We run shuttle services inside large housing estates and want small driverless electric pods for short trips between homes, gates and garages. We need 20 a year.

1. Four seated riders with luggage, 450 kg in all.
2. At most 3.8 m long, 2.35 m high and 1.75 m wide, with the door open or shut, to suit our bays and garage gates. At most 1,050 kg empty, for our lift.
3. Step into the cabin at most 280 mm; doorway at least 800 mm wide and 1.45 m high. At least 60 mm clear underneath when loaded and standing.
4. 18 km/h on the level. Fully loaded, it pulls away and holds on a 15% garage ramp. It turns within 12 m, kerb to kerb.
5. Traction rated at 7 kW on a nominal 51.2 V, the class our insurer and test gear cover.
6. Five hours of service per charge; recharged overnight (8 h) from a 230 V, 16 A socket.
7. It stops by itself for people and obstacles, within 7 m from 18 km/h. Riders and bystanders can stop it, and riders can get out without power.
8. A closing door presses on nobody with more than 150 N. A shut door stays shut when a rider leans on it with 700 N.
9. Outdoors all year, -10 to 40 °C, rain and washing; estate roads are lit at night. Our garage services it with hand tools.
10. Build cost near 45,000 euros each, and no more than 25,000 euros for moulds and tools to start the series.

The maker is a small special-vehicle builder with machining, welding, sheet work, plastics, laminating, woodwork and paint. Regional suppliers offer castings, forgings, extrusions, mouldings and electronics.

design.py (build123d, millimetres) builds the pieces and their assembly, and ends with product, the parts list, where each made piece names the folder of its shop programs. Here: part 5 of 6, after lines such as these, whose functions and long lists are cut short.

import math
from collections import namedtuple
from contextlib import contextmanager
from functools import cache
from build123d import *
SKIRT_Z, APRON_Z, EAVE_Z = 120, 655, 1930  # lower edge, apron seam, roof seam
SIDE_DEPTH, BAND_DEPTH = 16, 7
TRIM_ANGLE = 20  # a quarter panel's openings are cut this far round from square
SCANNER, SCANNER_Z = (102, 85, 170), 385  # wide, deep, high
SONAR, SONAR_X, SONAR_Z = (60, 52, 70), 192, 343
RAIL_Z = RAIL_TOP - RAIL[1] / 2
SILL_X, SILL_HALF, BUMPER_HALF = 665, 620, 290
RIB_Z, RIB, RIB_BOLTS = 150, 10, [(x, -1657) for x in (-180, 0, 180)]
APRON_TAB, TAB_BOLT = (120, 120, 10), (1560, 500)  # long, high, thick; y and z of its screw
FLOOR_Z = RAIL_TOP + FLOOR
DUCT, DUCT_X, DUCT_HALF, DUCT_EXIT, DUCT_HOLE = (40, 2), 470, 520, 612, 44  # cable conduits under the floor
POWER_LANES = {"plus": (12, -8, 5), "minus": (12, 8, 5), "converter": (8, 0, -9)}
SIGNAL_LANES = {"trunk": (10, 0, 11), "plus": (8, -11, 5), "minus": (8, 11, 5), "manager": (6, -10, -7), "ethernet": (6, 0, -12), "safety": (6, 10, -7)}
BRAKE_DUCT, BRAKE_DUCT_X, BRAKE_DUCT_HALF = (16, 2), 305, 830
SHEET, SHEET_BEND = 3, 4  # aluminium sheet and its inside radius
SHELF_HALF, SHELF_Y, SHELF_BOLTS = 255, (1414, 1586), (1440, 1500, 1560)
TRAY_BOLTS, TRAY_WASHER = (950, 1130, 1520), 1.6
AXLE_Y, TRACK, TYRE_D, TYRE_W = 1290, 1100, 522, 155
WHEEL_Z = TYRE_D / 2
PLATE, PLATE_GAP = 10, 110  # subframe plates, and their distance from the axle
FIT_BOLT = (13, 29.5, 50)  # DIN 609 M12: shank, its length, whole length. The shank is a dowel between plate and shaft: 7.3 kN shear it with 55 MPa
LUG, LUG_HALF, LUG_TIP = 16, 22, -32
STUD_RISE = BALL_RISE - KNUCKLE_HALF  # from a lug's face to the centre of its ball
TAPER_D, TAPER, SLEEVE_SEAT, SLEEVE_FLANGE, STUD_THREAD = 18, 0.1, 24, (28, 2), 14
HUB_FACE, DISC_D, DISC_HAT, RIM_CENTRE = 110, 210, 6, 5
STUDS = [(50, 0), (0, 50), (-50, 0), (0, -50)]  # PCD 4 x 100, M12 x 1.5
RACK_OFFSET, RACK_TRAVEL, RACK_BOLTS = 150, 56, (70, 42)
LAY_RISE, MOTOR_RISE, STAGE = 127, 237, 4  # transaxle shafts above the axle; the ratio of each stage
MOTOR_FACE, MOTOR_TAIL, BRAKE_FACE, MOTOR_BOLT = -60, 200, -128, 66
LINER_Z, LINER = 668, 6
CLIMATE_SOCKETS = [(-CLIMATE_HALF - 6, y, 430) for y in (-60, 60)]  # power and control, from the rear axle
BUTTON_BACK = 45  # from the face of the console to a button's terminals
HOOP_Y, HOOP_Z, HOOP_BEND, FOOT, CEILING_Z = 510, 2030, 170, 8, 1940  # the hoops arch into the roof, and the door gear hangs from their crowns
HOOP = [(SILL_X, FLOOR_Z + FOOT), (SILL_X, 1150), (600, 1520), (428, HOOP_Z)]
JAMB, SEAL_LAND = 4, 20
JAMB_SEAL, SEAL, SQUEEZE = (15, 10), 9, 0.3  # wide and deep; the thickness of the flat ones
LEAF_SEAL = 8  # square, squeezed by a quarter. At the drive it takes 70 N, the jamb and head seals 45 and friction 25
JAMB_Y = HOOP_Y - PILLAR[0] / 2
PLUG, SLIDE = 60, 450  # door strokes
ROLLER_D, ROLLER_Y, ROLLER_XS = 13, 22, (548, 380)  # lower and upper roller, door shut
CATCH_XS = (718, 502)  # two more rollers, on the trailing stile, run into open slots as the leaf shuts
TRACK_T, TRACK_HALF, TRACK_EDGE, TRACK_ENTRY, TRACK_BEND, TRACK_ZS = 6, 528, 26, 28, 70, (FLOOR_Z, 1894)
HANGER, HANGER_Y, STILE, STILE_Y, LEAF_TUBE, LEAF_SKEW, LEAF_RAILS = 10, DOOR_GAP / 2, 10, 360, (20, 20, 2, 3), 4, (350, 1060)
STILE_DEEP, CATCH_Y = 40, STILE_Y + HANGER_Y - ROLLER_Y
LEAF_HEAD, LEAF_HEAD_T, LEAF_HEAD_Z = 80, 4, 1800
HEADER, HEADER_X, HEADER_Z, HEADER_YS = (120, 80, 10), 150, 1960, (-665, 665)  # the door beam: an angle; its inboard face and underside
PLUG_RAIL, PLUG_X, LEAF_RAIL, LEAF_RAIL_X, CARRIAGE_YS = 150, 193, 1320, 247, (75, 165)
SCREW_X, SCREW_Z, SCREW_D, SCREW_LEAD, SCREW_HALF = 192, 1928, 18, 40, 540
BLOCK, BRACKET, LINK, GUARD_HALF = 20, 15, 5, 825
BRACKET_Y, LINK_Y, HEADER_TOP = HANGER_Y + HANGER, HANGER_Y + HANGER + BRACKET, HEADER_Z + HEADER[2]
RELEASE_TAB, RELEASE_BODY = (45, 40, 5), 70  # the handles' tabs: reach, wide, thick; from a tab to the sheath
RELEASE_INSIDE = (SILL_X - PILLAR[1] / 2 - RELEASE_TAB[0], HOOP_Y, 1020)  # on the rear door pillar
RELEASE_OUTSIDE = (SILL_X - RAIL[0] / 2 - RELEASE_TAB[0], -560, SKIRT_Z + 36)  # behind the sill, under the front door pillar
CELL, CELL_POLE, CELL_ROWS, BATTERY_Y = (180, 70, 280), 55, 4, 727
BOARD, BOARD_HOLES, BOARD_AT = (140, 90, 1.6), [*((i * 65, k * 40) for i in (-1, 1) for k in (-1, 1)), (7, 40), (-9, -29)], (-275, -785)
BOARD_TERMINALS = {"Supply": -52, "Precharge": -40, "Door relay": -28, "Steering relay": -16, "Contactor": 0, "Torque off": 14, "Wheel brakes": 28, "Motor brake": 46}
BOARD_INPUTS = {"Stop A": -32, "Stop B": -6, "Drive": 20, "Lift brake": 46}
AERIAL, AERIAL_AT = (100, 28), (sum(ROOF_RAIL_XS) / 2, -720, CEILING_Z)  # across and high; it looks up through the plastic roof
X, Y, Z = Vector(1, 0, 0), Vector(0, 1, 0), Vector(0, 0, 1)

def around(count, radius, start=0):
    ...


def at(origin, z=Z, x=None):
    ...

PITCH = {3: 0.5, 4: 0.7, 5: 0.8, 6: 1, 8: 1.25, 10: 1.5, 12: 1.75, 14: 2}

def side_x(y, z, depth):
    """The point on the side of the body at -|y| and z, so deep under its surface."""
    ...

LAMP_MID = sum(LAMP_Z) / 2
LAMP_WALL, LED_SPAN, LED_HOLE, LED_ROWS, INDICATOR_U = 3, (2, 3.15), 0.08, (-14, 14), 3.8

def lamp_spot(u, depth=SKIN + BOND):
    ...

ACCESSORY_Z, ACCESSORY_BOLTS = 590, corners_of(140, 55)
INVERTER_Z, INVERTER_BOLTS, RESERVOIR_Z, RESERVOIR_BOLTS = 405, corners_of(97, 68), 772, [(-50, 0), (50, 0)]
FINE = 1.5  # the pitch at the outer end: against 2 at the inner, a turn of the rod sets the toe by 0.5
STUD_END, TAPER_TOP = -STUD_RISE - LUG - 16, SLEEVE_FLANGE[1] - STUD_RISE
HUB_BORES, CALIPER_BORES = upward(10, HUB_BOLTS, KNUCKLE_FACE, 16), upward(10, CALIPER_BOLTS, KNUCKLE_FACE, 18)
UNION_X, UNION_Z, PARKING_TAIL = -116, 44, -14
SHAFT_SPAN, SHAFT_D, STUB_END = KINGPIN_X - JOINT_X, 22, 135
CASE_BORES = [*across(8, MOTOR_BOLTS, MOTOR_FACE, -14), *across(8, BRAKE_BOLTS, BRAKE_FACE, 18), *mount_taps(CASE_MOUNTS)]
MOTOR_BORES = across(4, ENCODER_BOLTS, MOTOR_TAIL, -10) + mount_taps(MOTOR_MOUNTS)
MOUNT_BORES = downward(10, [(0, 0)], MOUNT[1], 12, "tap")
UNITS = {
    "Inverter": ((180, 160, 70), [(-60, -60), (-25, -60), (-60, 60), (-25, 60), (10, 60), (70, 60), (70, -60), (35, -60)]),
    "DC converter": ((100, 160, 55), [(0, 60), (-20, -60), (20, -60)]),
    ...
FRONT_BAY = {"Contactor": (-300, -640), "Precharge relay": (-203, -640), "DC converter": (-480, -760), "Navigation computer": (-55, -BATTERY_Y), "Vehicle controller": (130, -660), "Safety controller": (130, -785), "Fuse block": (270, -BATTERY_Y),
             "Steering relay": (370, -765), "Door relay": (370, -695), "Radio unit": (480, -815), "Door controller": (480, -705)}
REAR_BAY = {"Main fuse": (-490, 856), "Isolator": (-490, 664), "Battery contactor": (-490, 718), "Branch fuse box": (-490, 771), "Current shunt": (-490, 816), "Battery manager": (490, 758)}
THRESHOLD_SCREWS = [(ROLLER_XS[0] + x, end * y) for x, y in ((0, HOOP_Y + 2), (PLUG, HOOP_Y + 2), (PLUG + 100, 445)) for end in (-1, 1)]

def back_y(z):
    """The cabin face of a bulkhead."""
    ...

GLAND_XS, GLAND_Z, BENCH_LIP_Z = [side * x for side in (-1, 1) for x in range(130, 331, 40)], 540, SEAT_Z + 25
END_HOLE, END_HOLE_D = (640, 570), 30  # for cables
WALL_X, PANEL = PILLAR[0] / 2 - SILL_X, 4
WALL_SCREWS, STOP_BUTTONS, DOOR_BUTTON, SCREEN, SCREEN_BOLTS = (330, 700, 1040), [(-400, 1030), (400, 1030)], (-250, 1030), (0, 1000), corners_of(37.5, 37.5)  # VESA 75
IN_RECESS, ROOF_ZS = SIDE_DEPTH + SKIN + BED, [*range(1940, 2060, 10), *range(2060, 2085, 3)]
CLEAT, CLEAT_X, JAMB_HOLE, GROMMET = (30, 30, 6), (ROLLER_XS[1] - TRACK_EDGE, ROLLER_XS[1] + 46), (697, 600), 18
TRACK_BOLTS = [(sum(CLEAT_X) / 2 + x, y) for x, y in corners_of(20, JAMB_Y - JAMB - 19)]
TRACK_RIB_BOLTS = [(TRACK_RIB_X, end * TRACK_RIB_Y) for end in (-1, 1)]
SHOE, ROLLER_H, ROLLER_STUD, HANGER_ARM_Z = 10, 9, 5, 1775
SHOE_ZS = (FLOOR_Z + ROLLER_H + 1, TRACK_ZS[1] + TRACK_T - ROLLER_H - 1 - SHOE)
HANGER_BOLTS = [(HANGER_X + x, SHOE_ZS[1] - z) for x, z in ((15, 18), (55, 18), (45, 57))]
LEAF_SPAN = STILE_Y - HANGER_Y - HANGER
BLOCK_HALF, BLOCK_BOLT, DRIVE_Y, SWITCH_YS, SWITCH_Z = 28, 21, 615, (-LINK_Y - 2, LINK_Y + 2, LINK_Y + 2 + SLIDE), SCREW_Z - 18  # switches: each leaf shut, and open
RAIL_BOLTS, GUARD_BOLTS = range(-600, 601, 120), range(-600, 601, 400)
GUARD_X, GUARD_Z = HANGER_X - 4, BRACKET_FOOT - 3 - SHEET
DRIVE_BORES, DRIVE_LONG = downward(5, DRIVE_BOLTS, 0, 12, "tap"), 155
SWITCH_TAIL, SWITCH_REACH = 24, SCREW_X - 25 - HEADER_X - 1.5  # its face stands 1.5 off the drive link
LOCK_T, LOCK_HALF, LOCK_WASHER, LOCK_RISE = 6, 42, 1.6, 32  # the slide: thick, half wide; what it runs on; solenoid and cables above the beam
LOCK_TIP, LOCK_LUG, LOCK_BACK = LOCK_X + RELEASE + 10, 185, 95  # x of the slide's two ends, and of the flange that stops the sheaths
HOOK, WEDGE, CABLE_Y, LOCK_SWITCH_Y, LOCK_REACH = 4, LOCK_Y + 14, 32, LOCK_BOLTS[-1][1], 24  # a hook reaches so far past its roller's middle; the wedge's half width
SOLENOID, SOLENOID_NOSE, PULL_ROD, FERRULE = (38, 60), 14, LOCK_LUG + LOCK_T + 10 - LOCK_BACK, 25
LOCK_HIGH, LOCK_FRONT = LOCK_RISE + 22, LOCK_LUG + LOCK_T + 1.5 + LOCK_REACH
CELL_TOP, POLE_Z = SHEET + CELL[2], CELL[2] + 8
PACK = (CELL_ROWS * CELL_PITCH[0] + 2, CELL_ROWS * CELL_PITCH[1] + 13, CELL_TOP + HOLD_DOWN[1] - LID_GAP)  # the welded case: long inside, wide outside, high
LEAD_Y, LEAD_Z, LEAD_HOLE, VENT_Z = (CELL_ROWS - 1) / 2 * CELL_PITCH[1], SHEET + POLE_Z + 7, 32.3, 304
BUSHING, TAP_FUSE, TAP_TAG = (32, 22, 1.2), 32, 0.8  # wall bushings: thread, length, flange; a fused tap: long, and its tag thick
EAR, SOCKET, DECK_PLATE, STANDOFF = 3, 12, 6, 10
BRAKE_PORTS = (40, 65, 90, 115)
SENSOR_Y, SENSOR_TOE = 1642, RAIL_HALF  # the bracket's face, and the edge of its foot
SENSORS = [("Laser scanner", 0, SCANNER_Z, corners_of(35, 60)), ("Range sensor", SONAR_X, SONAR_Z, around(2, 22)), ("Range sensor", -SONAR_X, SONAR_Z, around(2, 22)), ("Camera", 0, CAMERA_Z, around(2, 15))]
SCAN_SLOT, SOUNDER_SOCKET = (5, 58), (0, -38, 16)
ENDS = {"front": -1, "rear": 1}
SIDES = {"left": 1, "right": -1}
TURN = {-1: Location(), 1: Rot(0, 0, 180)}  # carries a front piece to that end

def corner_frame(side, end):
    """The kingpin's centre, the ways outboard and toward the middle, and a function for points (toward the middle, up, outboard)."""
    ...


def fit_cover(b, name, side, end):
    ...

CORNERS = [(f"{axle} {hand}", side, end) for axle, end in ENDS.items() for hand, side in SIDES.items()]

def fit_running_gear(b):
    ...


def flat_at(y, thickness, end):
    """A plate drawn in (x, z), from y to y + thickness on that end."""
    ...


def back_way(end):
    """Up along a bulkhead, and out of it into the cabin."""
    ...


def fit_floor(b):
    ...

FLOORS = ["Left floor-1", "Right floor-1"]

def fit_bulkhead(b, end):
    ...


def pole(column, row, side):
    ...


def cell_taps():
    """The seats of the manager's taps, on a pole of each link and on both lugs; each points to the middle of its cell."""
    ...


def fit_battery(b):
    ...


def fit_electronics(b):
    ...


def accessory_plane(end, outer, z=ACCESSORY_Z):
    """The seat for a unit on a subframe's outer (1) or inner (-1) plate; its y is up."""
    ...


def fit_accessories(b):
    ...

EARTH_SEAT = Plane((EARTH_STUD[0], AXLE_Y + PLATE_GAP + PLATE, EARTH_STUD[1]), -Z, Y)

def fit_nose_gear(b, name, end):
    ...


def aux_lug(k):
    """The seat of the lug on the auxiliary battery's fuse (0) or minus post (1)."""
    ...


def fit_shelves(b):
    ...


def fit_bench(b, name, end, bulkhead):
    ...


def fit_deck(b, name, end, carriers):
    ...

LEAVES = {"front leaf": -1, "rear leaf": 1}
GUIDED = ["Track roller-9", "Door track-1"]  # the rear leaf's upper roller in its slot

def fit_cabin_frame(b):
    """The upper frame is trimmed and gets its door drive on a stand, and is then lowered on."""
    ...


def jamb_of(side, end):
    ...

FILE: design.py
def fit_leaves(b):
    for end in ENDS.values():
        stop = b.fit("Door stop", flat_at(JAMB_Y - JAMB - SEAL_LAND, SEAL_LAND, end), Y * (-end * 4), X * 400, glue=jamb_of(1, end))
        b.fit("Jamb seal", flat_at(JAMB_Y - JAMB - SEAL_LAND, JAMB_SEAL[0], end), X * 400, glue=stop)
    b.fit("Head seal", Pos(0, 0, EAVE_Z - SEAL), X * 400, glue="Door head-1")  # the gap under the leaves stays open as a drain
    b.fit("Door track", Pos(0, 0, TRACK_ZS[1]), Z * -25, X * -30, Z * -300)
    b.fasten("Cap screw M6x12", [Vector(*bolt, TRACK_ZS[1]) for bolt in TRACK_BOLTS], -Z)
    b.fasten("Cap screw M6x16", [Vector(*bolt, TRACK_ZS[1]) for bolt in TRACK_RIB_BOLTS], -Z)
    for (leaf, end), hand in zip(LEAVES.items(), "AB"):
        way = Y * end
        with b.group(leaf, X * 700):  # TIG welds
            hanger = b.fit("Leaf hanger", flat_at(HANGER_Y, HANGER, end), body=leaf)
            for x, z, up in zip(ROLLER_XS, SHOE_ZS, (-1, 1)):
                b.fit("Roller shoe", at((x, 0, z), Z, X * end), Z * (up * 40), body=leaf, weld=hanger)
            run = Vector(-math.tan(math.radians(LEAF_SKEW)), end, 0) * LEAF_SPAN
            tips = [side_x(STILE_Y, z, IN_RECESS + 15 + BAND_DEPTH * (z < 900)) for z in LEAF_RAILS]
            rails = [b.copy("Leaf rail", at(Vector(tip.X, end * STILE_Y, tip.Z) - run / 2, Z * end, run), leaf, weld=hanger) for tip in tips]
            head, deeper = (side_x(STILE_Y, LEAF_HEAD_Z, IN_RECESS + 15 + k * LEAF_HEAD_T / 2).project_to_plane(Plane.XZ) for k in (-1, 1))
            rails.append(b.copy("Leaf head", at(head + way * (STILE_Y - LEAF_SPAN / 2), deeper - head, Y), leaf, weld=hanger))
            b.put(rails, way * 40)
            stile = b.fit("Leaf stile", flat_at(STILE_Y, STILE, end), way * 40, body=leaf, weld=rails)
            b.put([b.copy("Roller shoe", at((x, end * (CATCH_Y + ROLLER_Y), z), Z, X * -end), leaf, weld=stile) for x, z in zip(CATCH_XS, SHOE_ZS)], way * -40)
            beds = [b.lay("Hanger bed", flat_at(HANGER_Y, HANGER, end), hanger, leaf), b.lay("Stile bed", flat_at(STILE_Y, STILE, end), stile, leaf)]
            panels = [b.fit(f"Door {part} {hand}", Location(), X * 300, body=leaf, glue=beds) for part in ("skin", "top")]
            beds += [b.lay(f"{part} bed {hand}", Location(), panel, leaf) for part, panel in zip(("Waist", "Top"), panels)]
            b.fit(f"Door pane {hand}", Location(), X * 300, body=leaf, glue=beds)
            if end < 0:
                b.fit("Leaf seal", flat_at(HANGER_Y - LEAF_SEAL, LEAF_SEAL, end), way * -40, body=leaf, glue=[hanger, beds[0]])
        b.fasten("Cap screw M8x25", [Vector(x, end * LINK_Y, z) for x, z in HANGER_BOLTS], way, leaf)
        lower, upper = ([Vector(xs[level], end * y, SHOE_ZS[level] + SHOE * level) for xs, y in ((ROLLER_XS, ROLLER_Y), (CATCH_XS, CATCH_Y))] for level in (0, 1))
        b.put([b.copy("Track roller", Pos(spot), leaf) for spot in lower], Z * -160)
        for spot, aside in zip(upper, (way * 60, way * -60)):
            gap = Vector(CLEAT_X[0] - 25, spot.Y, spot.Z)
            b.fit("Track roller", at(spot, -Z), Z * (SHOE + ROLLER_H + 1.5), gap - spot + aside, Z * 300, body=leaf)
    b.fit("Screw guard", at((GUARD_X, 0, GUARD_Z), Z, -X), Z * -310, X * -150, Y * 2400, body="door beam")
    b.fasten("Cap screw M5x12", [Vector(HEADER_X - SHEET, y, SWITCH_Z) for y in GUARD_BOLTS], -X, "door beam")
    b.fit("Head pad", Pos(GUARD_X, 0, GUARD_Z), Z * -200, body="door beam", glue="Screw guard-1")
    b.stops += [{"joint": "door", "at": stroke, "between": GUIDED} for stroke in (0, SLIDE)]
    b.followers.append({"joint": "door plug", "between": GUIDED, "pushed": True})


def lamp_place(side, end):
    """The lamp housing is alike above and below, so one piece serves all four corners."""
    return at(Z * LAMP_MID, Z * (-side * end), X * side)


def fit_apron(b, name, end):
    """Five screws free it, and with it the sensors and the bay behind."""
    tabs = {side: Vector(side * SHELF_HALF, end * TAB_BOLT[0], TAB_BOLT[1]) for side in (-1, 1)}
    with b.group(f"{name} apron", Y * (end * 600)):
        apron = b.fit("Apron", TURN[end])
        b.fit("Apron cleat", TURN[end] * Pos(0, 0, RIB_Z - RIB), Y * (-end * 150), glue=apron)
        for place in (at(spot, X * side, Y * end) for side, spot in tabs.items()):
            b.fit("Apron tab", place, Y * (-end * 150), glue=b.lay("Tab bed", place, apron))
    below = [Vector(x, -end * y, RIB_Z - RIB) for x, y in RIB_BOLTS]
    for screw, spots, way in (("Cap screw M6x20", below, -Z), *(("Cap screw M6x25", [spot + X * (side * APRON_TAB[2])], X * side) for side, spot in tabs.items())):
        b.fasten("Tray washer", spots, way)
        b.fasten(screw, [spot + way * TRAY_WASHER for spot in spots], way)


def fit_skin(b):
    """Panels lie on beds of polyurethane on floor, bulkheads, decks and jambs, as the panes do on the panels. Their seams are taped from inside and filled."""
    quarters, jambs = {}, []
    floors = {side: b.lay("Floor bed", TURN[-side], floor) for side, floor in zip(SIDES.values(), FLOORS)}
    decks = {end: b.lay("Deck bed", TURN[end], f"Deck-{k + 1}") for k, end in enumerate(ENDS.values())}
    for name, side, end in CORNERS:
        hand, turn, out = "A" if side * end < 0 else "B", TURN[-side], X * side
        jambs.append(b.lay(f"Jamb bed {hand}", turn, jamb_of(side, end)))
        beds = [floors[side], decks[end], jambs[-1], b.lay(f"Bulkhead bed {hand}", turn, f"Bulkhead-{1 + (end > 0)}")]
        with b.group(f"{name} quarter", out * 600 + Y * (end * 300)):
            panel = quarters[side, end] = b.fit(f"Quarter panel {hand}", turn, glue=beds)
            for kind in ("Pillar", "Quarter"):
                b.fit(f"{kind} pane {hand}", turn, out * 300, glue=b.lay(f"{kind} bed {hand}", turn, panel))
            lamp = Plane(lamp_place(side, end))
            spot, normal = lamp_spot(INDICATOR_U)
            spot, normal = lamp.from_local_coords(spot), lamp.from_local_coords(normal) - lamp.origin
            with b.group(f"{name} lamp", (out + Y * end) * -250):
                housing = b.fit("Lamp housing", Location(lamp), glue=panel)
                b.put([b.copy("Head lamp strip" if end < 0 else "Tail lamp strip", Location(lamp) * Pos(0, 0, z), glue=housing) for z in LED_ROWS], (out + Y * end) * 40)
                b.fit("Indicator", at(spot, normal), normal * 50)
                b.fit("Button nut", at(spot - normal * (LAMP_WALL + 0.2), -normal), normal * -50)
                b.fit("Front reflector" if end < 0 else "Rear reflector", Location(lamp), Y * (end * 40), glue=housing)
            b.fit(f"Side reflector {hand}", turn, out * 40, glue=housing)
            b.fit(f"Lamp lens {hand}", turn, (out + Y * (end * math.tan(math.radians(TRIM_ANGLE)))) * 300, glue=b.lay(f"Lamp bed {hand}", turn, [panel, housing]))
            b.fit("Arch liner", at(Z * (LINER_Z + LINER * (hand == "B")), lamp.z_dir, lamp.x_dir), (out + Y * end) * -250, glue=panel)
    beds = [floors[-1], *(b.lay(f"Wall bed {hand}", TURN[1], jamb_of(-1, end)) for hand, end in (("A", 1), ("B", -1)))]
    wall = b.fit("Centre panel", TURN[1], X * -400, glue=beds)
    b.fit("Centre pane", TURN[1], X * -300, glue=b.lay("Centre bed", TURN[1], wall))
    sill = b.fit("Sill panel", Location(), X * 200, glue=floors[1])
    for hand, end in zip("AB", ENDS.values()):
        b.lay(f"Sill seam {hand}", Location(), [sill, quarters[1, end]])
        b.lay(f"Wall seam {hand}", TURN[1], [wall, quarters[-1, -end]])
    noses = {}
    for name, end in ENDS.items():
        way = Y * (end * 600)
        nose = noses[end] = b.fit("Nose panel", TURN[end], way, glue=[decks[end], *(f"Lamp housing-{end + k}" for k in (2, 3))])
        for kind in ("tape", "seam"):
            b.lay(f"Nose {kind} A", TURN[end], [nose, quarters[-end, end]])
            b.lay(f"Nose {kind} B", TURN[-end], [nose, quarters[end, end]])
        screen = b.fit("Windscreen", TURN[end], way, glue=b.lay("Windscreen bed", TURN[end], nose))
        b.fit("Windscreen trim", TURN[end], way, glue=screen)
        fit_apron(b, name, end)
    roof = b.fit("Roof", Location(), Z * 300, glue=jambs)
    b.lay("Wall tape", TURN[1], [roof, wall])
    for end, nose in noses.items():
        b.lay("Eave tape", TURN[end], [roof, nose, quarters[1, end], quarters[-1, end]])
    b.lay("Eave seam", Location(), [roof, wall, *quarters.values(), *noses.values()])


def fit_vehicle(b):
    fit_running_gear(b)
    fit_shelves(b)
    fit_accessories(b)
    fit_floor(b)
    for name, end in ENDS.items():
        fit_nose_gear(b, name, end)
        fit_bulkhead(b, end)
    fit_battery(b)
    fit_electronics(b)
    for k, (name, end) in enumerate(ENDS.items()):
        fit_deck(b, name, end, [f"Bulkhead-{k + 1}", f"Deck post-{2 * k + 1}", f"Deck post-{2 * k + 2}"])
        fit_bench(b, name, end, f"Bulkhead-{k + 1}")
    b.fit("Floor mat", Pos(0, 0, FLOOR_Z), Z * 900, glue=FLOORS)
    b.fit("Threshold", Pos(0, 0, TRACK_ZS[0]), Z * 900, glue=FLOORS[0])
    b.fasten("Floor screw", [Vector(*bolt, TRACK_ZS[0] + TRACK_T) for bolt in THRESHOLD_SCREWS], Z)
    fit_cabin_frame(b)
    fit_leaves(b)
    fit_skin(b)
    for corner in CORNERS:
        fit_cover(b, *corner)


# ---------------------------------------------------------------- cables and hoses
def laid(d, corners, body="chassis"):
    """Points and directions along straight runs joined by bends of four diameters' radius, or as much as there is room for."""
    points = [Vector(c) for c in corners]
    points = [p for k, p in enumerate(points) if not k or (p - points[k - 1]).length > 1]
    runs = [b - a for a, b in zip(points, points[1:])]
    through = [(points[0], runs[0])]
    for k, (before, after) in enumerate(zip(runs, runs[1:])):
        room = min(before.length * (0.49 if k else 0.95), after.length * (0.49 if k < len(runs) - 2 else 0.95))
        lead = min(max(4 * d * math.tan(math.radians(before.get_angle(after) / 2)), d), room)
        through += [(points[k + 1] - before.normalized() * lead, before), (points[k + 1] + after.normalized() * lead, after)]
    return [[body, list(p), list(way.normalized())] for p, way in (*through, (points[-1], runs[-1]))]


def socket(name, k):
    (_, _, high), sockets = UNITS[name]
    return Vector(*{**FRONT_BAY, **REAR_BAY}[name], FLOOR_Z + DECK_PLATE * (name in FRONT_BAY) + high + SOCKET) + Vector(sockets[k])


def risen(point, z):
    return Vector(point.X, point.Y, z)


def terminal(name, z):
    """The way out of a terminal of the interlock board, and up to z."""
    way = Y if name in BOARD_INPUTS else -Y
    mouth = Vector(BOARD_AT[0] + {**BOARD_TERMINALS, **BOARD_INPUTS}[name], BOARD_AT[1], FLOOR_Z + DECK_PLATE + STANDOFF + 6) + way * (BOARD[1] / 2)
    return [mouth, mouth + way * 28, risen(mouth + way * 28, z)]


def gland(x, end, start, behind=60):
    """Up from a socket and out through a bulkhead; at the rear, round the battery."""
    (up, normal), centre = back_way(end), Vector(x, end * back_y(GLAND_Z), GLAND_Z)
    mouth = centre + normal * (72 if end > 0 else 90)
    corner = Vector(start.X, mouth.Y, mouth.Z) + up * ((GLAND_XS[-1] - abs(x)) / 4)
    return [start, *([risen(start, corner.Z), corner] if end > 0 else [risen(start, mouth.Z)]), mouth, centre - normal * behind]


def duct(side, lane, top):
    """From the rear bay to the front bay, under the floor."""
    _, x, z = (SIGNAL_LANES if side > 0 else POWER_LANES)[lane]
    return [Vector(side * DUCT_X + x, end * (DUCT_EXIT - z), height) for end, height in ((1, top), (1, RAIL_Z + z), (-1, RAIL_Z + z), (-1, top))]


def above(name, k, z):
    return [socket(name, k), risen(socket(name, k), z)]


def outside(name, seat, k, reach):
    """Out of a socket of a unit on a subframe."""
    (_, _, high), sockets = UNITS[name]
    return [seat.from_local_coords((*sockets[k], high + SOCKET + s)) for s in (0, reach)]


def box(end, x, z):
    """Out of a junction box."""
    y = AXLE_Y + PLATE_GAP + PLATE + UNITS["Junction box"][0][2] + SOCKET
    return [Vector(x, end * (y + reach), ACCESSORY_Z + z) for reach in (0, 55)]


def via(first, x, z, last):
    """Joins two ways by a run along the vehicle through a subframe's windows. last is given from its own end."""
    return [*first, (x, first[-1].Y, z), (x, last[-1].Y, z), *last[::-1]]


ORANGE = {"finish": "orange plastic"}
MOTOR_AXIS, INLET = Vector(0, -AXLE_Y, WHEEL_Z + MOTOR_RISE), Vector(-SONAR_X, SENSOR_Y, SONAR_Z)


def inverter(k, reach=55):
    return outside("Inverter", accessory_plane(-1, 1, INVERTER_Z), k, reach)


def charger(k):
    return outside("Charger", accessory_plane(1, -1), k, 36)


def from_front(lane, x, start):
    """From a socket in the front bay, under the floor and out through the rear bulkhead."""
    way = duct(1, lane, 420)[::-1]
    return [*above(*start, 420), *way[:-2], *gland(x, 1, way[-2])]


def wire_battery(b):
    plus, minus = (pole(0, row, -1) + Vector(-48, 0, 7) for row in (CELL_ROWS - 1, 0))
    b.cable(12, plus, plus - X * 30, *above("Main fuse", 0, plus.Z)[::-1], **ORANGE)
    b.jumper(12, ("Main fuse", 1), ("Isolator", 0), 430, **ORANGE)
    b.jumper(12, ("Isolator", 1), ("Battery contactor", 0), 390, **ORANGE)
    b.jumper(9, ("Battery contactor", 1), ("Branch fuse box", 0), 410, **ORANGE)
    b.cable(12, minus, minus - X * 60, *above("Current shunt", 0, minus.Z)[::-1], **ORANGE)
    b.jumper(9, ("Current shunt", 2), ("Branch fuse box", 1), 350, **ORANGE)
    for k in (0, 1):
        b.jumper(4, ("Contactor", k), ("Precharge relay", k), 350 + 10 * k, **ORANGE)
    b.cable(12, *above("Battery contactor", 1, 400), *duct(-1, "plus", 400), *above("Contactor", 1, 400)[::-1], **ORANGE)
    b.cable(12, *via(gland(-250, -1, socket("Contactor", 0), 85), -238, 692, [*inverter(0), inverter(0)[1] - X * 178]), **ORANGE)
    way = duct(-1, "minus", 470)
    b.cable(12, *above("Current shunt", 1, 470), *way[:2], *via(gland(-290, -1, way[2], 85), -222, 698, [*inverter(1, 75), inverter(1, 75)[1] - X * 197]), **ORANGE)
    b.cable(8, *above("Branch fuse box", 2, 365), *duct(-1, "converter", 365), *above("DC converter", 0, 365)[::-1], **ORANGE)

    # The manager: fused cell taps by way of the sealed connector, the shunt, the battery contactor's coil, CAN, and the charger's enable line
    wall, under_lid = Vector(PACK[0] / 2, BATTERY_Y + LEAD_Y, FLOOR_Z + LEAD_Z), FLOOR_Z + CELL_TOP + 38
    for tap, (y, z) in zip(cell_taps(), around(len(cell_taps()), 9)):
        (tip, lead), pin = (tap.from_local_coords((TAP_FUSE + s, 0, 3)) for s in (0, 10)), wall + Vector(-BUSHING[2], y, z)
        b.cable(2, tip, lead, risen(lead, under_lid), (pin.X - 12, tip.Y, under_lid), risen(pin - X * 12, under_lid), pin - X * 12, pin)
    b.cable(10, wall + X * BUSHING[1], wall + X * 70, *above("Battery manager", 0, wall.Z)[::-1])
    b.jumper(5, ("Battery manager", 4), ("Current shunt", 3), 604)
    b.jumper(5, ("Battery manager", 2), ("Battery contactor", 2), 612)
    b.cable(6, *above("Battery manager", 1, 370), *duct(1, "manager", 370), *above("Vehicle controller", 3, 370)[::-1])
    way = gland(170, 1, socket("Battery manager", 3))
    b.cable(6, *way, risen(way[-1], charger(3)[1].Z), *charger(3)[::-1])

    for x, fuse, k in ((-290, 4, 0), (-330, 5, 2)):
        b.cable(8, *gland(x, 1, socket("Branch fuse box", fuse)), *charger(k)[::-1], **ORANGE)
    climate, control = (Vector(0, AXLE_Y, WHEEL_Z) + Vector(mouth) for mouth in CLIMATE_SOCKETS)
    b.cable(10, *via(gland(-250, 1, socket("Branch fuse box", 3)), -225, climate.Z, [climate]), **ORANGE)
    b.cable(5, *via(box(1, -110, 0), -205, control.Z, [control]))
    behind = INLET - Y * 46
    b.cable(9, *via([INLET, behind], -225, 665, [*charger(1), risen(charger(1)[1] - X * 40, 665)]))
    earth = EARTH_SEAT.from_local_coords((28, 0, 4.5))
    b.cable(4, INLET - Z * 8, INLET + Vector(0, -80, -8), earth + Vector(0, 40, -35), earth - Z * 35, earth, finish="green plastic")


def wire_drives(b):
    for k in range(3):
        lead, stud, z = inverter(2 + k, 62), MOTOR_AXIS + Vector(10 + 30 * k, 0, 112), 725 - 18 * k
        b.cable(11, *lead, risen(lead[1], z), (lead[1].X, stud.Y, z), risen(stud, z), stud, **ORANGE)
    encoder = MOTOR_AXIS + Vector(MOTOR_TAIL + 11, 0, 26)
    b.cable(6, *via([*inverter(5, 30), inverter(5, 30)[1] + X * 110], encoder.X, 625, [encoder]))
    b.cable(6, *via(gland(130, -1, socket("Vehicle controller", 1)), 185, 690, [*inverter(6, 30), inverter(6, 30)[1] + X * 125]))
    rack, way = Vector(175, RACK_OFFSET - AXLE_Y + 72, WHEEL_Z + 82), gland(250, -1, socket("Steering relay", 1))
    b.cable(12, *way, (250, rack.Y, way[-1].Z - 30), (250, rack.Y, rack.Z), rack)
    way, pump = gland(210, -1, socket("Fuse block", 0)), accessory_plane(-1, -1).from_local_coords((0, -30, 100))
    b.cable(11, *way, (pump.X, way[-1].Y, pump.Z), pump)
    for d, start, end, z in ((8, ("DC converter", 1), ("Fuse block", 2), 440), (8, ("DC converter", 2), ("Fuse block", 4), 428), (6, ("Fuse block", 8), ("Navigation computer", 3), 385),
                             (6, ("Navigation computer", 2), ("Vehicle controller", 0), 370), (6, ("Fuse block", 12), ("Vehicle controller", 2), 340), (6, ("Navigation computer", 1), ("Radio unit", 0), 412),
                             (12, ("Fuse block", 3), ("Steering relay", 0), 365), (7, ("Fuse block", 7), ("Door relay", 0), 345), (7, ("Door relay", 1), ("Door controller", 0), 345)):
        b.jumper(d, start, end, z)
    # The auxiliary battery's plus goes by the isolator's second pole
    for k, (way, down, z) in enumerate(((gland(-210, 1, socket("Isolator", 2)), -205, 675), (from_front("minus", 210, ("Fuse block", 11)), 201, 702))):
        lug, lead = (aux_lug(k).from_local_coords((s, 0, 4.5)) for s in (28, 66))
        b.cable(8, *via(way, down, z, [lug, lead, Vector(down, lead.Y, lead.Z)]))
    way = duct(1, "plus", 420)
    b.cable(8, *above("Isolator", 3, 606), risen(way[0], 606), *way[1:], *above("Fuse block", 9, 420)[::-1])


def wire_ends(b):
    """To each end a trunk and an Ethernet lead; from its junction box on to the sensors and lamps."""
    for end, trunk, data in ((-1, gland(290, -1, socket("Fuse block", 1)), gland(330, -1, socket("Navigation computer", 4))),
                             (1, from_front("trunk", 290, ("Fuse block", 13)), from_front("ethernet", 330, ("Navigation computer", 5)))):
        b.cable(10, *via(trunk, 232, 675, box(end, 110, 0)))
        b.cable(6, *via(data, 240, 698, [*box(end, 0, 0), box(end, 30, 108)[1]]), finish="blue plastic")
        for (_, x, z, _), port in zip(SENSORS, ((0, -40), (110, -40), (-110, -40), (0, 40))):
            x += 8 * (end > 0 > x)  # the plug contact's lead, beside the mains lead
            b.cable(5, *box(end, *port), (port[0] * 1.6, end * 1596, 500) if z < 500 else (0, end * 1580, 600), (x, end * 1596, z), (x, end * SENSOR_Y, z))
        sounder = accessory_plane(end, end, RESERVOIR_Z).from_local_coords(SOUNDER_SOCKET)
        b.cable(5, *via(box(end, -30, 40), -90, 700, [sounder, risen(sounder, 700)]))
        for side in (-1, 1):
            lamp = Plane(lamp_place(side, end))
            hole = LED_SPAN[1] + LED_HOLE
            spot = lambda u, depth, rise=0: lamp.from_local_coords(lamp_spot(u, depth)[0] + Z * rise)
            # Each strip has a flat lead of three cores: light, amber and minus
            strips = [(2, 60, [spot(hole, 43, z / 10), spot(hole, 3, z / 10), spot(hole, 3, z), spot(LED_SPAN[1], 3, z)]) for z in LED_ROWS]
            for d, port, way in ((5, 110, [spot(INDICATOR_U, 68), spot(INDICATOR_U, 28.5)]), *strips):
                lead = box(end, side * port, 40)
                b.cable(d, *lead, risen(lead[1], LAMP_MID), *way)


def wire_corners(b):
    """Speed sensors, parking brakes and brake lines."""
    tank, feed = accessory_plane(-1, 1, RESERVOIR_Z).from_local_coords((0, -26, 28)), accessory_plane(-1, -1).from_local_coords((80, 66, 52))
    b.cable(10, *via([tank, risen(tank, 700)], feed.X, 700, [feed]))
    for k, (name, side, end) in enumerate(CORNERS):
        _, out, _, point = corner_frame(side, end)

        def to_knuckle(d, first, x, z, toward, lane, *last):
            """It arches freely from a clip on the subframe to one near the kingpin: 280 long, over at most 205 at full lock and full travel."""
            spot = lambda along, up, outboard: point(toward * (along + lane), up + lane, outboard)
            fixed = via(first, side * x, z, [spot(88, 175, -200), spot(88, 138, -200), spot(88, 138, -250), spot(88, 300, -250)])
            crown = [f"{name} upper arm", list(spot(78, 260, -115)), list(out)]
            moving = [spot(35, 175, -30), spot(35, 140, -30), point(last[0][0], 140 + lane, last[0][2]), *(point(*corner) for corner in last)]
            b.cables.append({"d": d, "finish": "black rubber", "through": [*laid(d, fixed), crown, *laid(d, moving, f"{name} knuckle")]})

        to_knuckle(5, box(end, side * 60, 0), 205, 640, 1, 0, (100, 75, -18), (100, 75, 63), (100, 0, 63), (72, 0, 63))
        port, z = accessory_plane(-1, -1).from_local_coords((BRAKE_PORTS[k], -36, 50)), 480 - 12 * k
        if end < 0:
            to_knuckle(6, [port, risen(port, z), Vector(side * 200, port.Y + 12, z)], 200, 612, -1, 0, (UNION_X, 0, -18), (UNION_X, 0, UNION_Z))
            continue
        line = [port, risen(port, z), (port.X, -1010, z), (side * 200, -1010, z), (side * 200, -1010, RAIL_Z), *((side * BRAKE_DUCT_X, y, RAIL_Z) for y in (-880, 880)), Vector(side * 200, 1060, RAIL_Z)]
        for first, x, z, lane in ((line, 200, 612, 0), (box(end, side * 60, -40), 190, 625, 10)):
            to_knuckle(6, first, x, z, -1, lane, *((UNION_X - lane, 0, PARKING_TAIL - reach) for reach in (30, 0)))


def from_wall(spot, depth, across, up):
    """From behind the console, through the jamb's grommet and the end of the front bench."""
    x, z, hole = -JAMB_HOLE[0] - 15, JAMB_HOLE[1] + up, (across - END_HOLE[0], END_HOLE[1] + up)
    return [(WALL_X - depth, *spot), (x, *spot), (x, spot[0], z + 100), *((across - JAMB_HOLE[0], y, z) for y in (-440, -560)), (-620, *hole), (-520, *hole)]


def wire_stop_circuit(b):
    safety = lambda k, z: above("Safety controller", k, z)
    for k, offset in enumerate((-3, 3)):  # each channel has a lead of its own
        back = [Vector(WALL_X + PANEL - BUTTON_BACK, y, z + offset) for y, z in STOP_BUTTONS]
        b.cable(4, back[1], back[1] - X * 25, *((back[1].X - 25, y, 1085 + offset) for y in (300, -300)), back[0] - X * 25, back[0])
        b.cable(4, *from_wall((back[0].Y, back[0].Z), BUTTON_BACK - PANEL, offset, -3), *safety(4 + k, END_HOLE[1] - 3)[::-1])
    b.jumper(5, ("Fuse block", 6), ("Safety controller", 7), 335)
    b.jumper(5, ("Vehicle controller", 4), ("Safety controller", 6), 335)
    b.jumper(5, ("Door controller", 3), ("Safety controller", 11), 395)
    scanner = Vector(-8, -SENSOR_Y, SCANNER_Z)
    b.cable(6, *via(gland(170, -1, socket("Safety controller", 10)), 200, 700, [scanner + X * 16, scanner + Vector(16, 32, 0), scanner + Vector(208, 32, 40)]))
    b.cable(6, *via(from_front("safety", -130, ("Safety controller", 9)), -190, 700, [*box(1, -30, 0), box(1, -45, 80)[1]]))  # rear scanner, outside stop and plug contact
    for k, name in enumerate(BOARD_INPUTS):
        b.cable(5, *terminal(name, 375 - 7 * k), *safety(3 - k, 375 - 7 * k)[::-1])
    for name, unit, k, z in (("Supply", "Fuse block", 10, 455), ("Door relay", "Door relay", 2, 465), ("Steering relay", "Steering relay", 2, 475), ("Contactor", "Contactor", 2, 390),
                             ("Precharge", "Precharge relay", 2, 415)):
        b.cable(5, *terminal(name, z), *above(unit, k, z)[::-1])
    torque, wheels, motor = ([way[0], *gland(x, -1, way[1])] for name, x in (("Torque off", -210), ("Wheel brakes", -130), ("Motor brake", -170)) for way in [terminal(name, 0)])
    b.cable(6, *via(torque, -205, 675, [*inverter(7, 92), inverter(7, 92)[1] - X * 240]))
    pump, brake = accessory_plane(-1, -1).from_local_coords((0, 30, 100)), MOTOR_AXIS + Vector(BRAKE_FACE - 57, 0, 82)
    b.cable(6, *wheels, (pump.X, wheels[-1].Y, pump.Z), pump)
    b.cable(6, *via(motor, brake.X, 660, [brake]))

def wire_cabin(b):
    for spot, depth, across, unit in ((SCREEN, -PANEL, -3, ("Navigation computer", 0)), (DOOR_BUTTON, BUTTON_BACK - PANEL, 3, ("Door controller", 2))):
        b.cable(5, *from_wall(spot, depth, across, 2), *above(*unit, END_HOLE[1] + 2)[::-1])

    def up_pillar(end, lane):
        y, hole = end * (HOOP_Y + 28), (end * END_HOLE[0], END_HOLE[1] + lane)
        return [(535, *hole), (610, *hole), (SILL_X + lane, y, 660), *((x + lane, y, z) for x, z in HOOP[1:3]), (490 + lane, y, 1850)]

    high = HEADER_TOP + 16
    over = lambda x, y: [(485, y, 1900), (465, y, 1955), (400, y, high), (x, y, high)]
    b.cable(5, *above("Fuse block", 5, END_HOLE[1] - 8), *up_pillar(-1, -8), *over(0, -560), (0, 0, high), (0, 0, CEILING_Z - PANEL))
    aerial = Vector(AERIAL_AT) + Vector(0, AERIAL[0] / 2, 9)
    b.cable(6, *above("Radio unit", 1, END_HOLE[1] + 8), *up_pillar(-1, 8), *over(aerial.X, -570), aerial + Y * 40, aerial)

    # The door's loom loops over to the beam; switches and solenoid join it at the motor's plug
    tail, lock = Vector(SCREW_X, DRIVE_Y + BLOCK + DRIVE_LONG, SCREW_Z), Vector(LOCK_BACK, 0, HEADER_TOP + LOCK_RISE)
    along = lambda x, y, drop=0: [(x, y, HEADER_Z - 4), (x, tail.Y + 35, HEADER_Z - 4), tail + Vector(0, 35, -drop), tail - Z * drop]
    b.cable(7, *above("Door controller", 1, END_HOLE[1]), *up_pillar(-1, 0), *over(15, -551), (15, -440, high), then=("door beam", *along(HEADER_X - 8, -260)))
    x, back, switch = HEADER_X - SWITCH_TAIL, lock - X * SOLENOID[1], Vector(LOCK_FRONT + SWITCH_TAIL, LOCK_SWITCH_Y, lock.Z)
    leads = [[(x, y, SWITCH_Z), (x - 16, y, SWITCH_Z), *along(x - 16, y, 10)] for y in SWITCH_YS]
    leads += [[start, start + X * out, start + Vector(out, 110, 0), (x, start.Y + 110, lock.Z), *along(x, start.Y + 160, 10)] for start, out in ((back - Z * 10, -16), (switch, 16))]
    b.cables += [{"d": 3, "finish": "black rubber", "through": laid(3, way, "door beam")} for way in leads]

    # Each Bowden cable climbs its pillar and loops to its stop on the lock: 290 degrees of bends at most, so 75 N at the slide take 125 N at the handle
    for spot in (Vector(RELEASE_INSIDE), Vector(RELEASE_OUTSIDE)):
        end, start = math.copysign(1, spot.Y), spot + Z * RELEASE_BODY
        y, stop = end * (HOOP_Y + 26), lock + Vector(-FERRULE, end * CABLE_Y, 0)
        pillar = [(x - 16, y, z) for x, z in HOOP[1:3] if z > start.Z + 200]
        fixed, loop = [start, start + Z * 60, *pillar, (HOOP[3][0] - 8, y, lock.Z), (0, y, lock.Z)], [stop + Vector(-210, end * 220, 0), stop - X * 210, stop]
        b.cables.append({"d": 6, "finish": "red plastic", "through": laid(25, fixed) + laid(25, loop, "door beam")})


def wire_vehicle(b):
    for wire in (wire_battery, wire_drives, wire_ends, wire_corners, wire_stop_circuit, wire_cabin):
        wire(b)


# ---------------------------------------------------------------- parts list
def made(material, finish, *names, **more):
    return {name: {"folder": name.lower().replace(" ", "_").replace("-", "_"), "material": material, "finish": finish, **more} for name in names}


def bought(title, material, finish, grams, threads=(), **more):
    return {"bought": title, "material": material, "finish": finish, "grams": grams, **({"threads": list(threads)} if threads else {}), **more}


def thread(male, d, start, end, pitch=None):
    return {"male": male, "d": d, "pitch": pitch or PITCH[d], "from": list(start), "to": list(end)}


def tapped(bores):
    return [thread(False, b.d, b.mouth, b.mouth + b.along * b.depth) for b in bores]


def fasteners(names):
    standards = {"Cap screw": "ISO4762", "Button screw": "ISO7380", "Bolt": "ISO4017", "Lock nut": "ISO7040", "Jam nut": "ISO4035"}
    return {name: {"bought": f"{standards[kind]} {size}"} for name in names for kind, _, size in [name.rpartition(" ")] if kind in standards}


ALLOY, SHEET_ALLOY, STEEL, STAINLESS = "aluminium 6061-T6", "aluminium 5052-H32", "mild steel S235", "stainless steel 304"
STRONG_ALLOY, TURNING_STEEL, RUBBER = "aluminium 7075-T6", "stainless steel 303", "rubber EPDM"
STRONG_STEEL, SPONGE = "structural steel S355", "foam"
TRANSAXLE = "transaxle gearbox 16:1, two helical stages and open differential, 1200 N m"
MOTOR = "synchronous traction motor 48 V 7 kW, 3300 rpm, 60 N m peak"
ENCODER = "magnetic sine-cosine motor encoder 5 V"
BRAKE = "spring-applied brake 45 N m, 12 V 50 W, bore 30, with hand release"
DRIVE_SHAFT = "constant-velocity drive shaft for the transaxle gearbox: fixed ball joint 45 degrees, plunging joint, boots, 380 between joints, 900 N m"
RACK = "electric steering rack 12 V 400 W with worm gear 18:1, angle sensor and controller, 5 kN, 7 kN peak, stroke 112"
HUB = "wheel hub unit, double-row ball bearing with speed sensor, 4 x 100"
WHEEL = "tubeless tyre 155/70 R12 C, load index 104, on steel rim 12 x 4.5 J for 600 kg"
COIL_OVER = "coil-over damper, 306 between eyes, stroke 70, with rubber buffer 4.5 kN at 6 and two-rate spring, 240 free, 75 N/mm for 27, then 180 N/mm"
BALL_JOINT, TIE_END = (f"{kind}, taper stud 18, 1:10, sealed" for kind in ("press-in suspension ball joint 38", "tie rod ends M14 x 2 and M14 x 1.5"))


def running_gear_pieces():
    stud = [thread(True, STUD_THREAD, Z * STUD_END, Z * (2 - STUD_RISE - LUG), FINE)]
    return {
        **made(ALLOY, "black paint", "Rail", "Cross member", "Outrigger", "Sill", "Bumper beam", "Apron rib", "Subframe plate", "Subframe cheek", "Subframe foot", "Spring beam", "Deck post", "Rail sleeve", "Beam sleeve"),
        **made(ALLOY, "black paint", "Rail doubler", "Sill sleeve", "Sill tab", "Floor bearer", "Bulkhead bearer"),
        **made(ALLOY, "anodised aluminium", "Wishbone", "Toe bar", "Toe spacer"),
        **made(STRONG_ALLOY, "anodised aluminium", "Knuckle"),
        **made(TURNING_STEEL, "stainless steel", "Pivot shaft", "Track rod", "Taper sleeve"),
        **made(STEEL, "black paint", "Damper clevis", "Cover stay"),
        **made("ABS", "white paint", "Wheel cover"),
        "Transaxle case": bought(TRANSAXLE, "aluminium", "cast aluminium", 9000, tapped(CASE_BORES)),
        "Input shaft": bought(TRANSAXLE, "steel", "steel", 700),
        "Layshaft": bought(TRANSAXLE, "steel", "steel", 3600),
        "Differential": bought(TRANSAXLE, "steel", "steel", 6500),
        "Side gear": bought(TRANSAXLE, "steel", "steel", 450),
        "Motor stator": bought(MOTOR, "aluminium, iron and copper", "#3a4a5c paint", 20000, tapped(MOTOR_BORES)),
        "Motor rotor": bought(MOTOR, "steel", "steel", 10000),
        "Motor encoder": bought(ENCODER, "aluminium", "black plastic", 110),
        "Encoder magnet": bought(ENCODER, "steel", "steel", 10),
        "Brake magnet": bought(BRAKE, "steel", "blackened steel", 6500),
        "Brake rotor": bought(BRAKE, "steel", "steel", 700),
        "Rubber mount": bought("rubber buffer mount 70 x 30 M10, stud 28 mm and tapped hole", "steel and NR", "black plastic", 300, [*tapped(MOUNT_BORES), thread(True, 10, Z * 0, Z * -28)]),
        "Outer CV joint": bought(DRIVE_SHAFT, "steel", "blackened steel", 1150, [thread(True, 20, Z * 110, Z * STUB_END, 1.5)]),
        "Inner CV joint": bought(DRIVE_SHAFT, "steel", "blackened steel", 720),
        "Half-shaft": bought(DRIVE_SHAFT, "steel", "blackened steel", 1700),
        "Plunging cage": bought(DRIVE_SHAFT, "steel", "steel", 120),
        **{f"{place} boot": bought(DRIVE_SHAFT, "rubber", "black rubber", 30) for place in ("Outer", "Inner")},
        "Rack housing": bought(RACK, "aluminium", "cast aluminium", 7500),
        "Rack bar": bought(RACK, "steel", "steel", 2100),
        "Hub housing": bought(HUB, "steel", "steel", 1600, tapped(HUB_BORES)),
        "Hub spindle": bought(HUB, "steel", "steel", 1700, [thread(True, 12, (x, y, HUB_FACE + 6), (x, y, HUB_FACE + 28), 1.5) for x, y in STUDS]),
        "Hub nut": bought("self-locking axle nut M20 x 1.5", "steel", "zinc steel", 70, [thread(False, 20, Z * 0, Z * 20, 1.5)]),
        "Wheel nut": bought("wheel nut M12 x 1.5", "steel", "zinc steel", 22, [thread(False, 12, Z * 0, Z * 14, 1.5)]),
        "Brake disc": bought("brake disc 210 x 10, 4 x 100", "cast iron", "steel", 2500),
        "Brake caliper": bought("hydraulic brake caliper with pads, for a 210 x 10 disc", "cast iron", "zinc steel", 2000, tapped(CALIPER_BORES)),
        "Parking caliper": bought("hydraulic brake caliper with pads and electric parking brake 12 V 10 A, for a 210 x 10 disc", "cast iron", "zinc steel", 2600, tapped(CALIPER_BORES)),
        "Rim": bought(WHEEL, "steel", "silver paint", 6000),
        "Tyre": bought(WHEEL, "rubber", "black rubber", 6200),
        "Damper tube": bought(COIL_OVER, "steel", "black paint", 1400),
        "Damper rod": bought(COIL_OVER, "steel", "chrome", 800),
        "Road spring": bought(COIL_OVER, "spring steel", "dark grey paint", 1800),
        "Bump stop": bought(COIL_OVER, "rubber", "black rubber", 70),
        "Stud nut": bought("self-locking flange nut M14 x 1.5", "steel", "zinc steel", 28, [thread(False, STUD_THREAD, Z * 0, Z * 14, FINE)]),
        "Pivot shim": bought("laminated shim washer 13.5 x 32 x 2, peels by 0.1", "stainless steel", "stainless steel", 11),
        "Fit bolt M12x50": bought("hexagon fit bolt DIN 609 M12 x 50, 10.9, shank 13 k6", "steel", "zinc steel", 66, [thread(True, 12, Z * -FIT_BOLT[1], Z * -FIT_BOLT[2])]),
        "Heavy washer": bought("heavy washer DIN 7349 M12, 13 x 30 x 6", "steel", "zinc steel", 27),
        "Ball joint housing": bought(BALL_JOINT, "steel", "zinc steel", 210),
        "Ball joint stud": bought(BALL_JOINT, "steel", "steel", 130, stud),
        "Tie rod end": bought(TIE_END, "steel", "zinc steel", 180, [thread(True, 14, X * 32, X * 70)]),
        "Outer tie rod end": bought(TIE_END, "steel", "zinc steel", 180, [thread(True, 14, X * 32, X * 70, FINE)]),
        "Tie rod stud": bought(TIE_END, "steel", "steel", 105, stud),
        "Pivot bush": bought("flanged plain bush 20 x 23 x 21.5, flange 30, plastic", "filled pa6 with solid lubricant", "dark grey plastic", 3.8),
    }


LEAD_SCREW = "right and left-hand lead screw 18 x 40, 1080 long, with two flanged nuts"
DOOR_MOTOR = "planetary gear motor 56 mm, 12 V 80 W, 15:1, 200 rpm, 2.5 N m, Hall encoder, turned back by 0.15 N m"
LOCK_SOLENOID = "tubular pull solenoid 38 x 60, 12 V 60 W at 10 % duty, 25 N at stroke 12, nose M22 x 1.5, rod M6"
PLUG_GUIDE, LEAF_GUIDE = (f"profile rail and carriage 20, standard, {length} long, 17.8 kN" for length in (PLUG_RAIL, LEAF_RAIL))
LIDAR = "safety laser scanner 12 V 8 W, 190 degrees, 20 m, Ethernet, IP67"
FUSE_HOLDER = "holder for a battery terminal fuse: copper bar with a moulded-in, insulated stud M6"
UNIT_RATINGS = {
    "Inverter": ("motor inverter 48 V 350 A with CAN, safe torque off and fan-cooled heat sink 0.13 K/W, IP67", "cast aluminium", 4300),
    "DC converter": ("DC converter 48 V to 13.8 V, 700 W", "cast aluminium", 1600),
    "Navigation computer": ("fanless navigation computer 12 V 60 W with Ethernet switch", "dark grey paint", 4200),
    "Vehicle controller": ("vehicle controller 12 V 3 W, 3 CAN, with watchdog, link-ready and standstill contacts", "black plastic", 550),
    "Safety controller": ("safety controller 12 V 4 W, PL d: two-channel inputs with cross-fault test, 4 outputs with contact feedback, one of them timed, latching reset", "yellow plastic", 500),
    "Steering relay": ("power relay 12 V 70 A with 3 s off-delay, in its holder", "black plastic", 120),
    "Door relay": ("power relay 12 V 30 A in its holder", "black plastic", 90),
    "Fuse block": ("fuse and relay block 12 V 100 A with CAN splice and low-voltage cut-off, 14 ways", "black plastic", 800),
    "Radio unit": ("radio modem with satellite receiver and inertial unit 12 V 6 W", "dark grey paint", 450),
    "Door controller": ("door motor controller 12 V 15 A with 150 N force limit up to the last 4 of the gap, reversing, lock output and shut-and-locked contact", "black plastic", 350),
    "Main fuse": ("fuse 300 A 80 V in its holder", "black plastic", 300),
    "Isolator": ("two-pole battery isolator switch 2 x 300 A 60 V with extension shaft and key", "red plastic", 620),
    "Current shunt": ("current shunt 500 A, 0.1 milliohm, in its holder with two load studs and a sense plug", "black plastic", 250),
    "Precharge relay": ("precharge relay 80 V with 22 ohm resistor and 5 A fuse, coil 12 V 1 W", "black plastic", 150),
    "Branch fuse box": ("fuse box 80 V with minus bar and fuses of 63, 32 and 20 A", "black plastic", 350),
    "Contactor": ("main contactor 300 A 80 V, coil 12 V 6 W", "black plastic", 600),
    "Battery contactor": ("battery contactor 300 A 80 V for both directions, with precharge, coil 12 V 2 W", "black plastic", 650),
    "Battery manager": ("battery protection and management unit, 16 cells, with thermistors, shunt input, contactor driver, charger enable and CAN", "black plastic", 600),
    "Charger": ("on-board charger 230 V 16 A to 58 V, 3 kW, isolated, with mains fuse, enable input and CAN, IP67", "yellow paint", 5500),
    "Junction box": ("sealed junction box 12 V with CAN drivers for lamps, sounder and parking brakes, through terminals for the stop circuit, and Ethernet switch, IP67", "black plastic", 900),
}
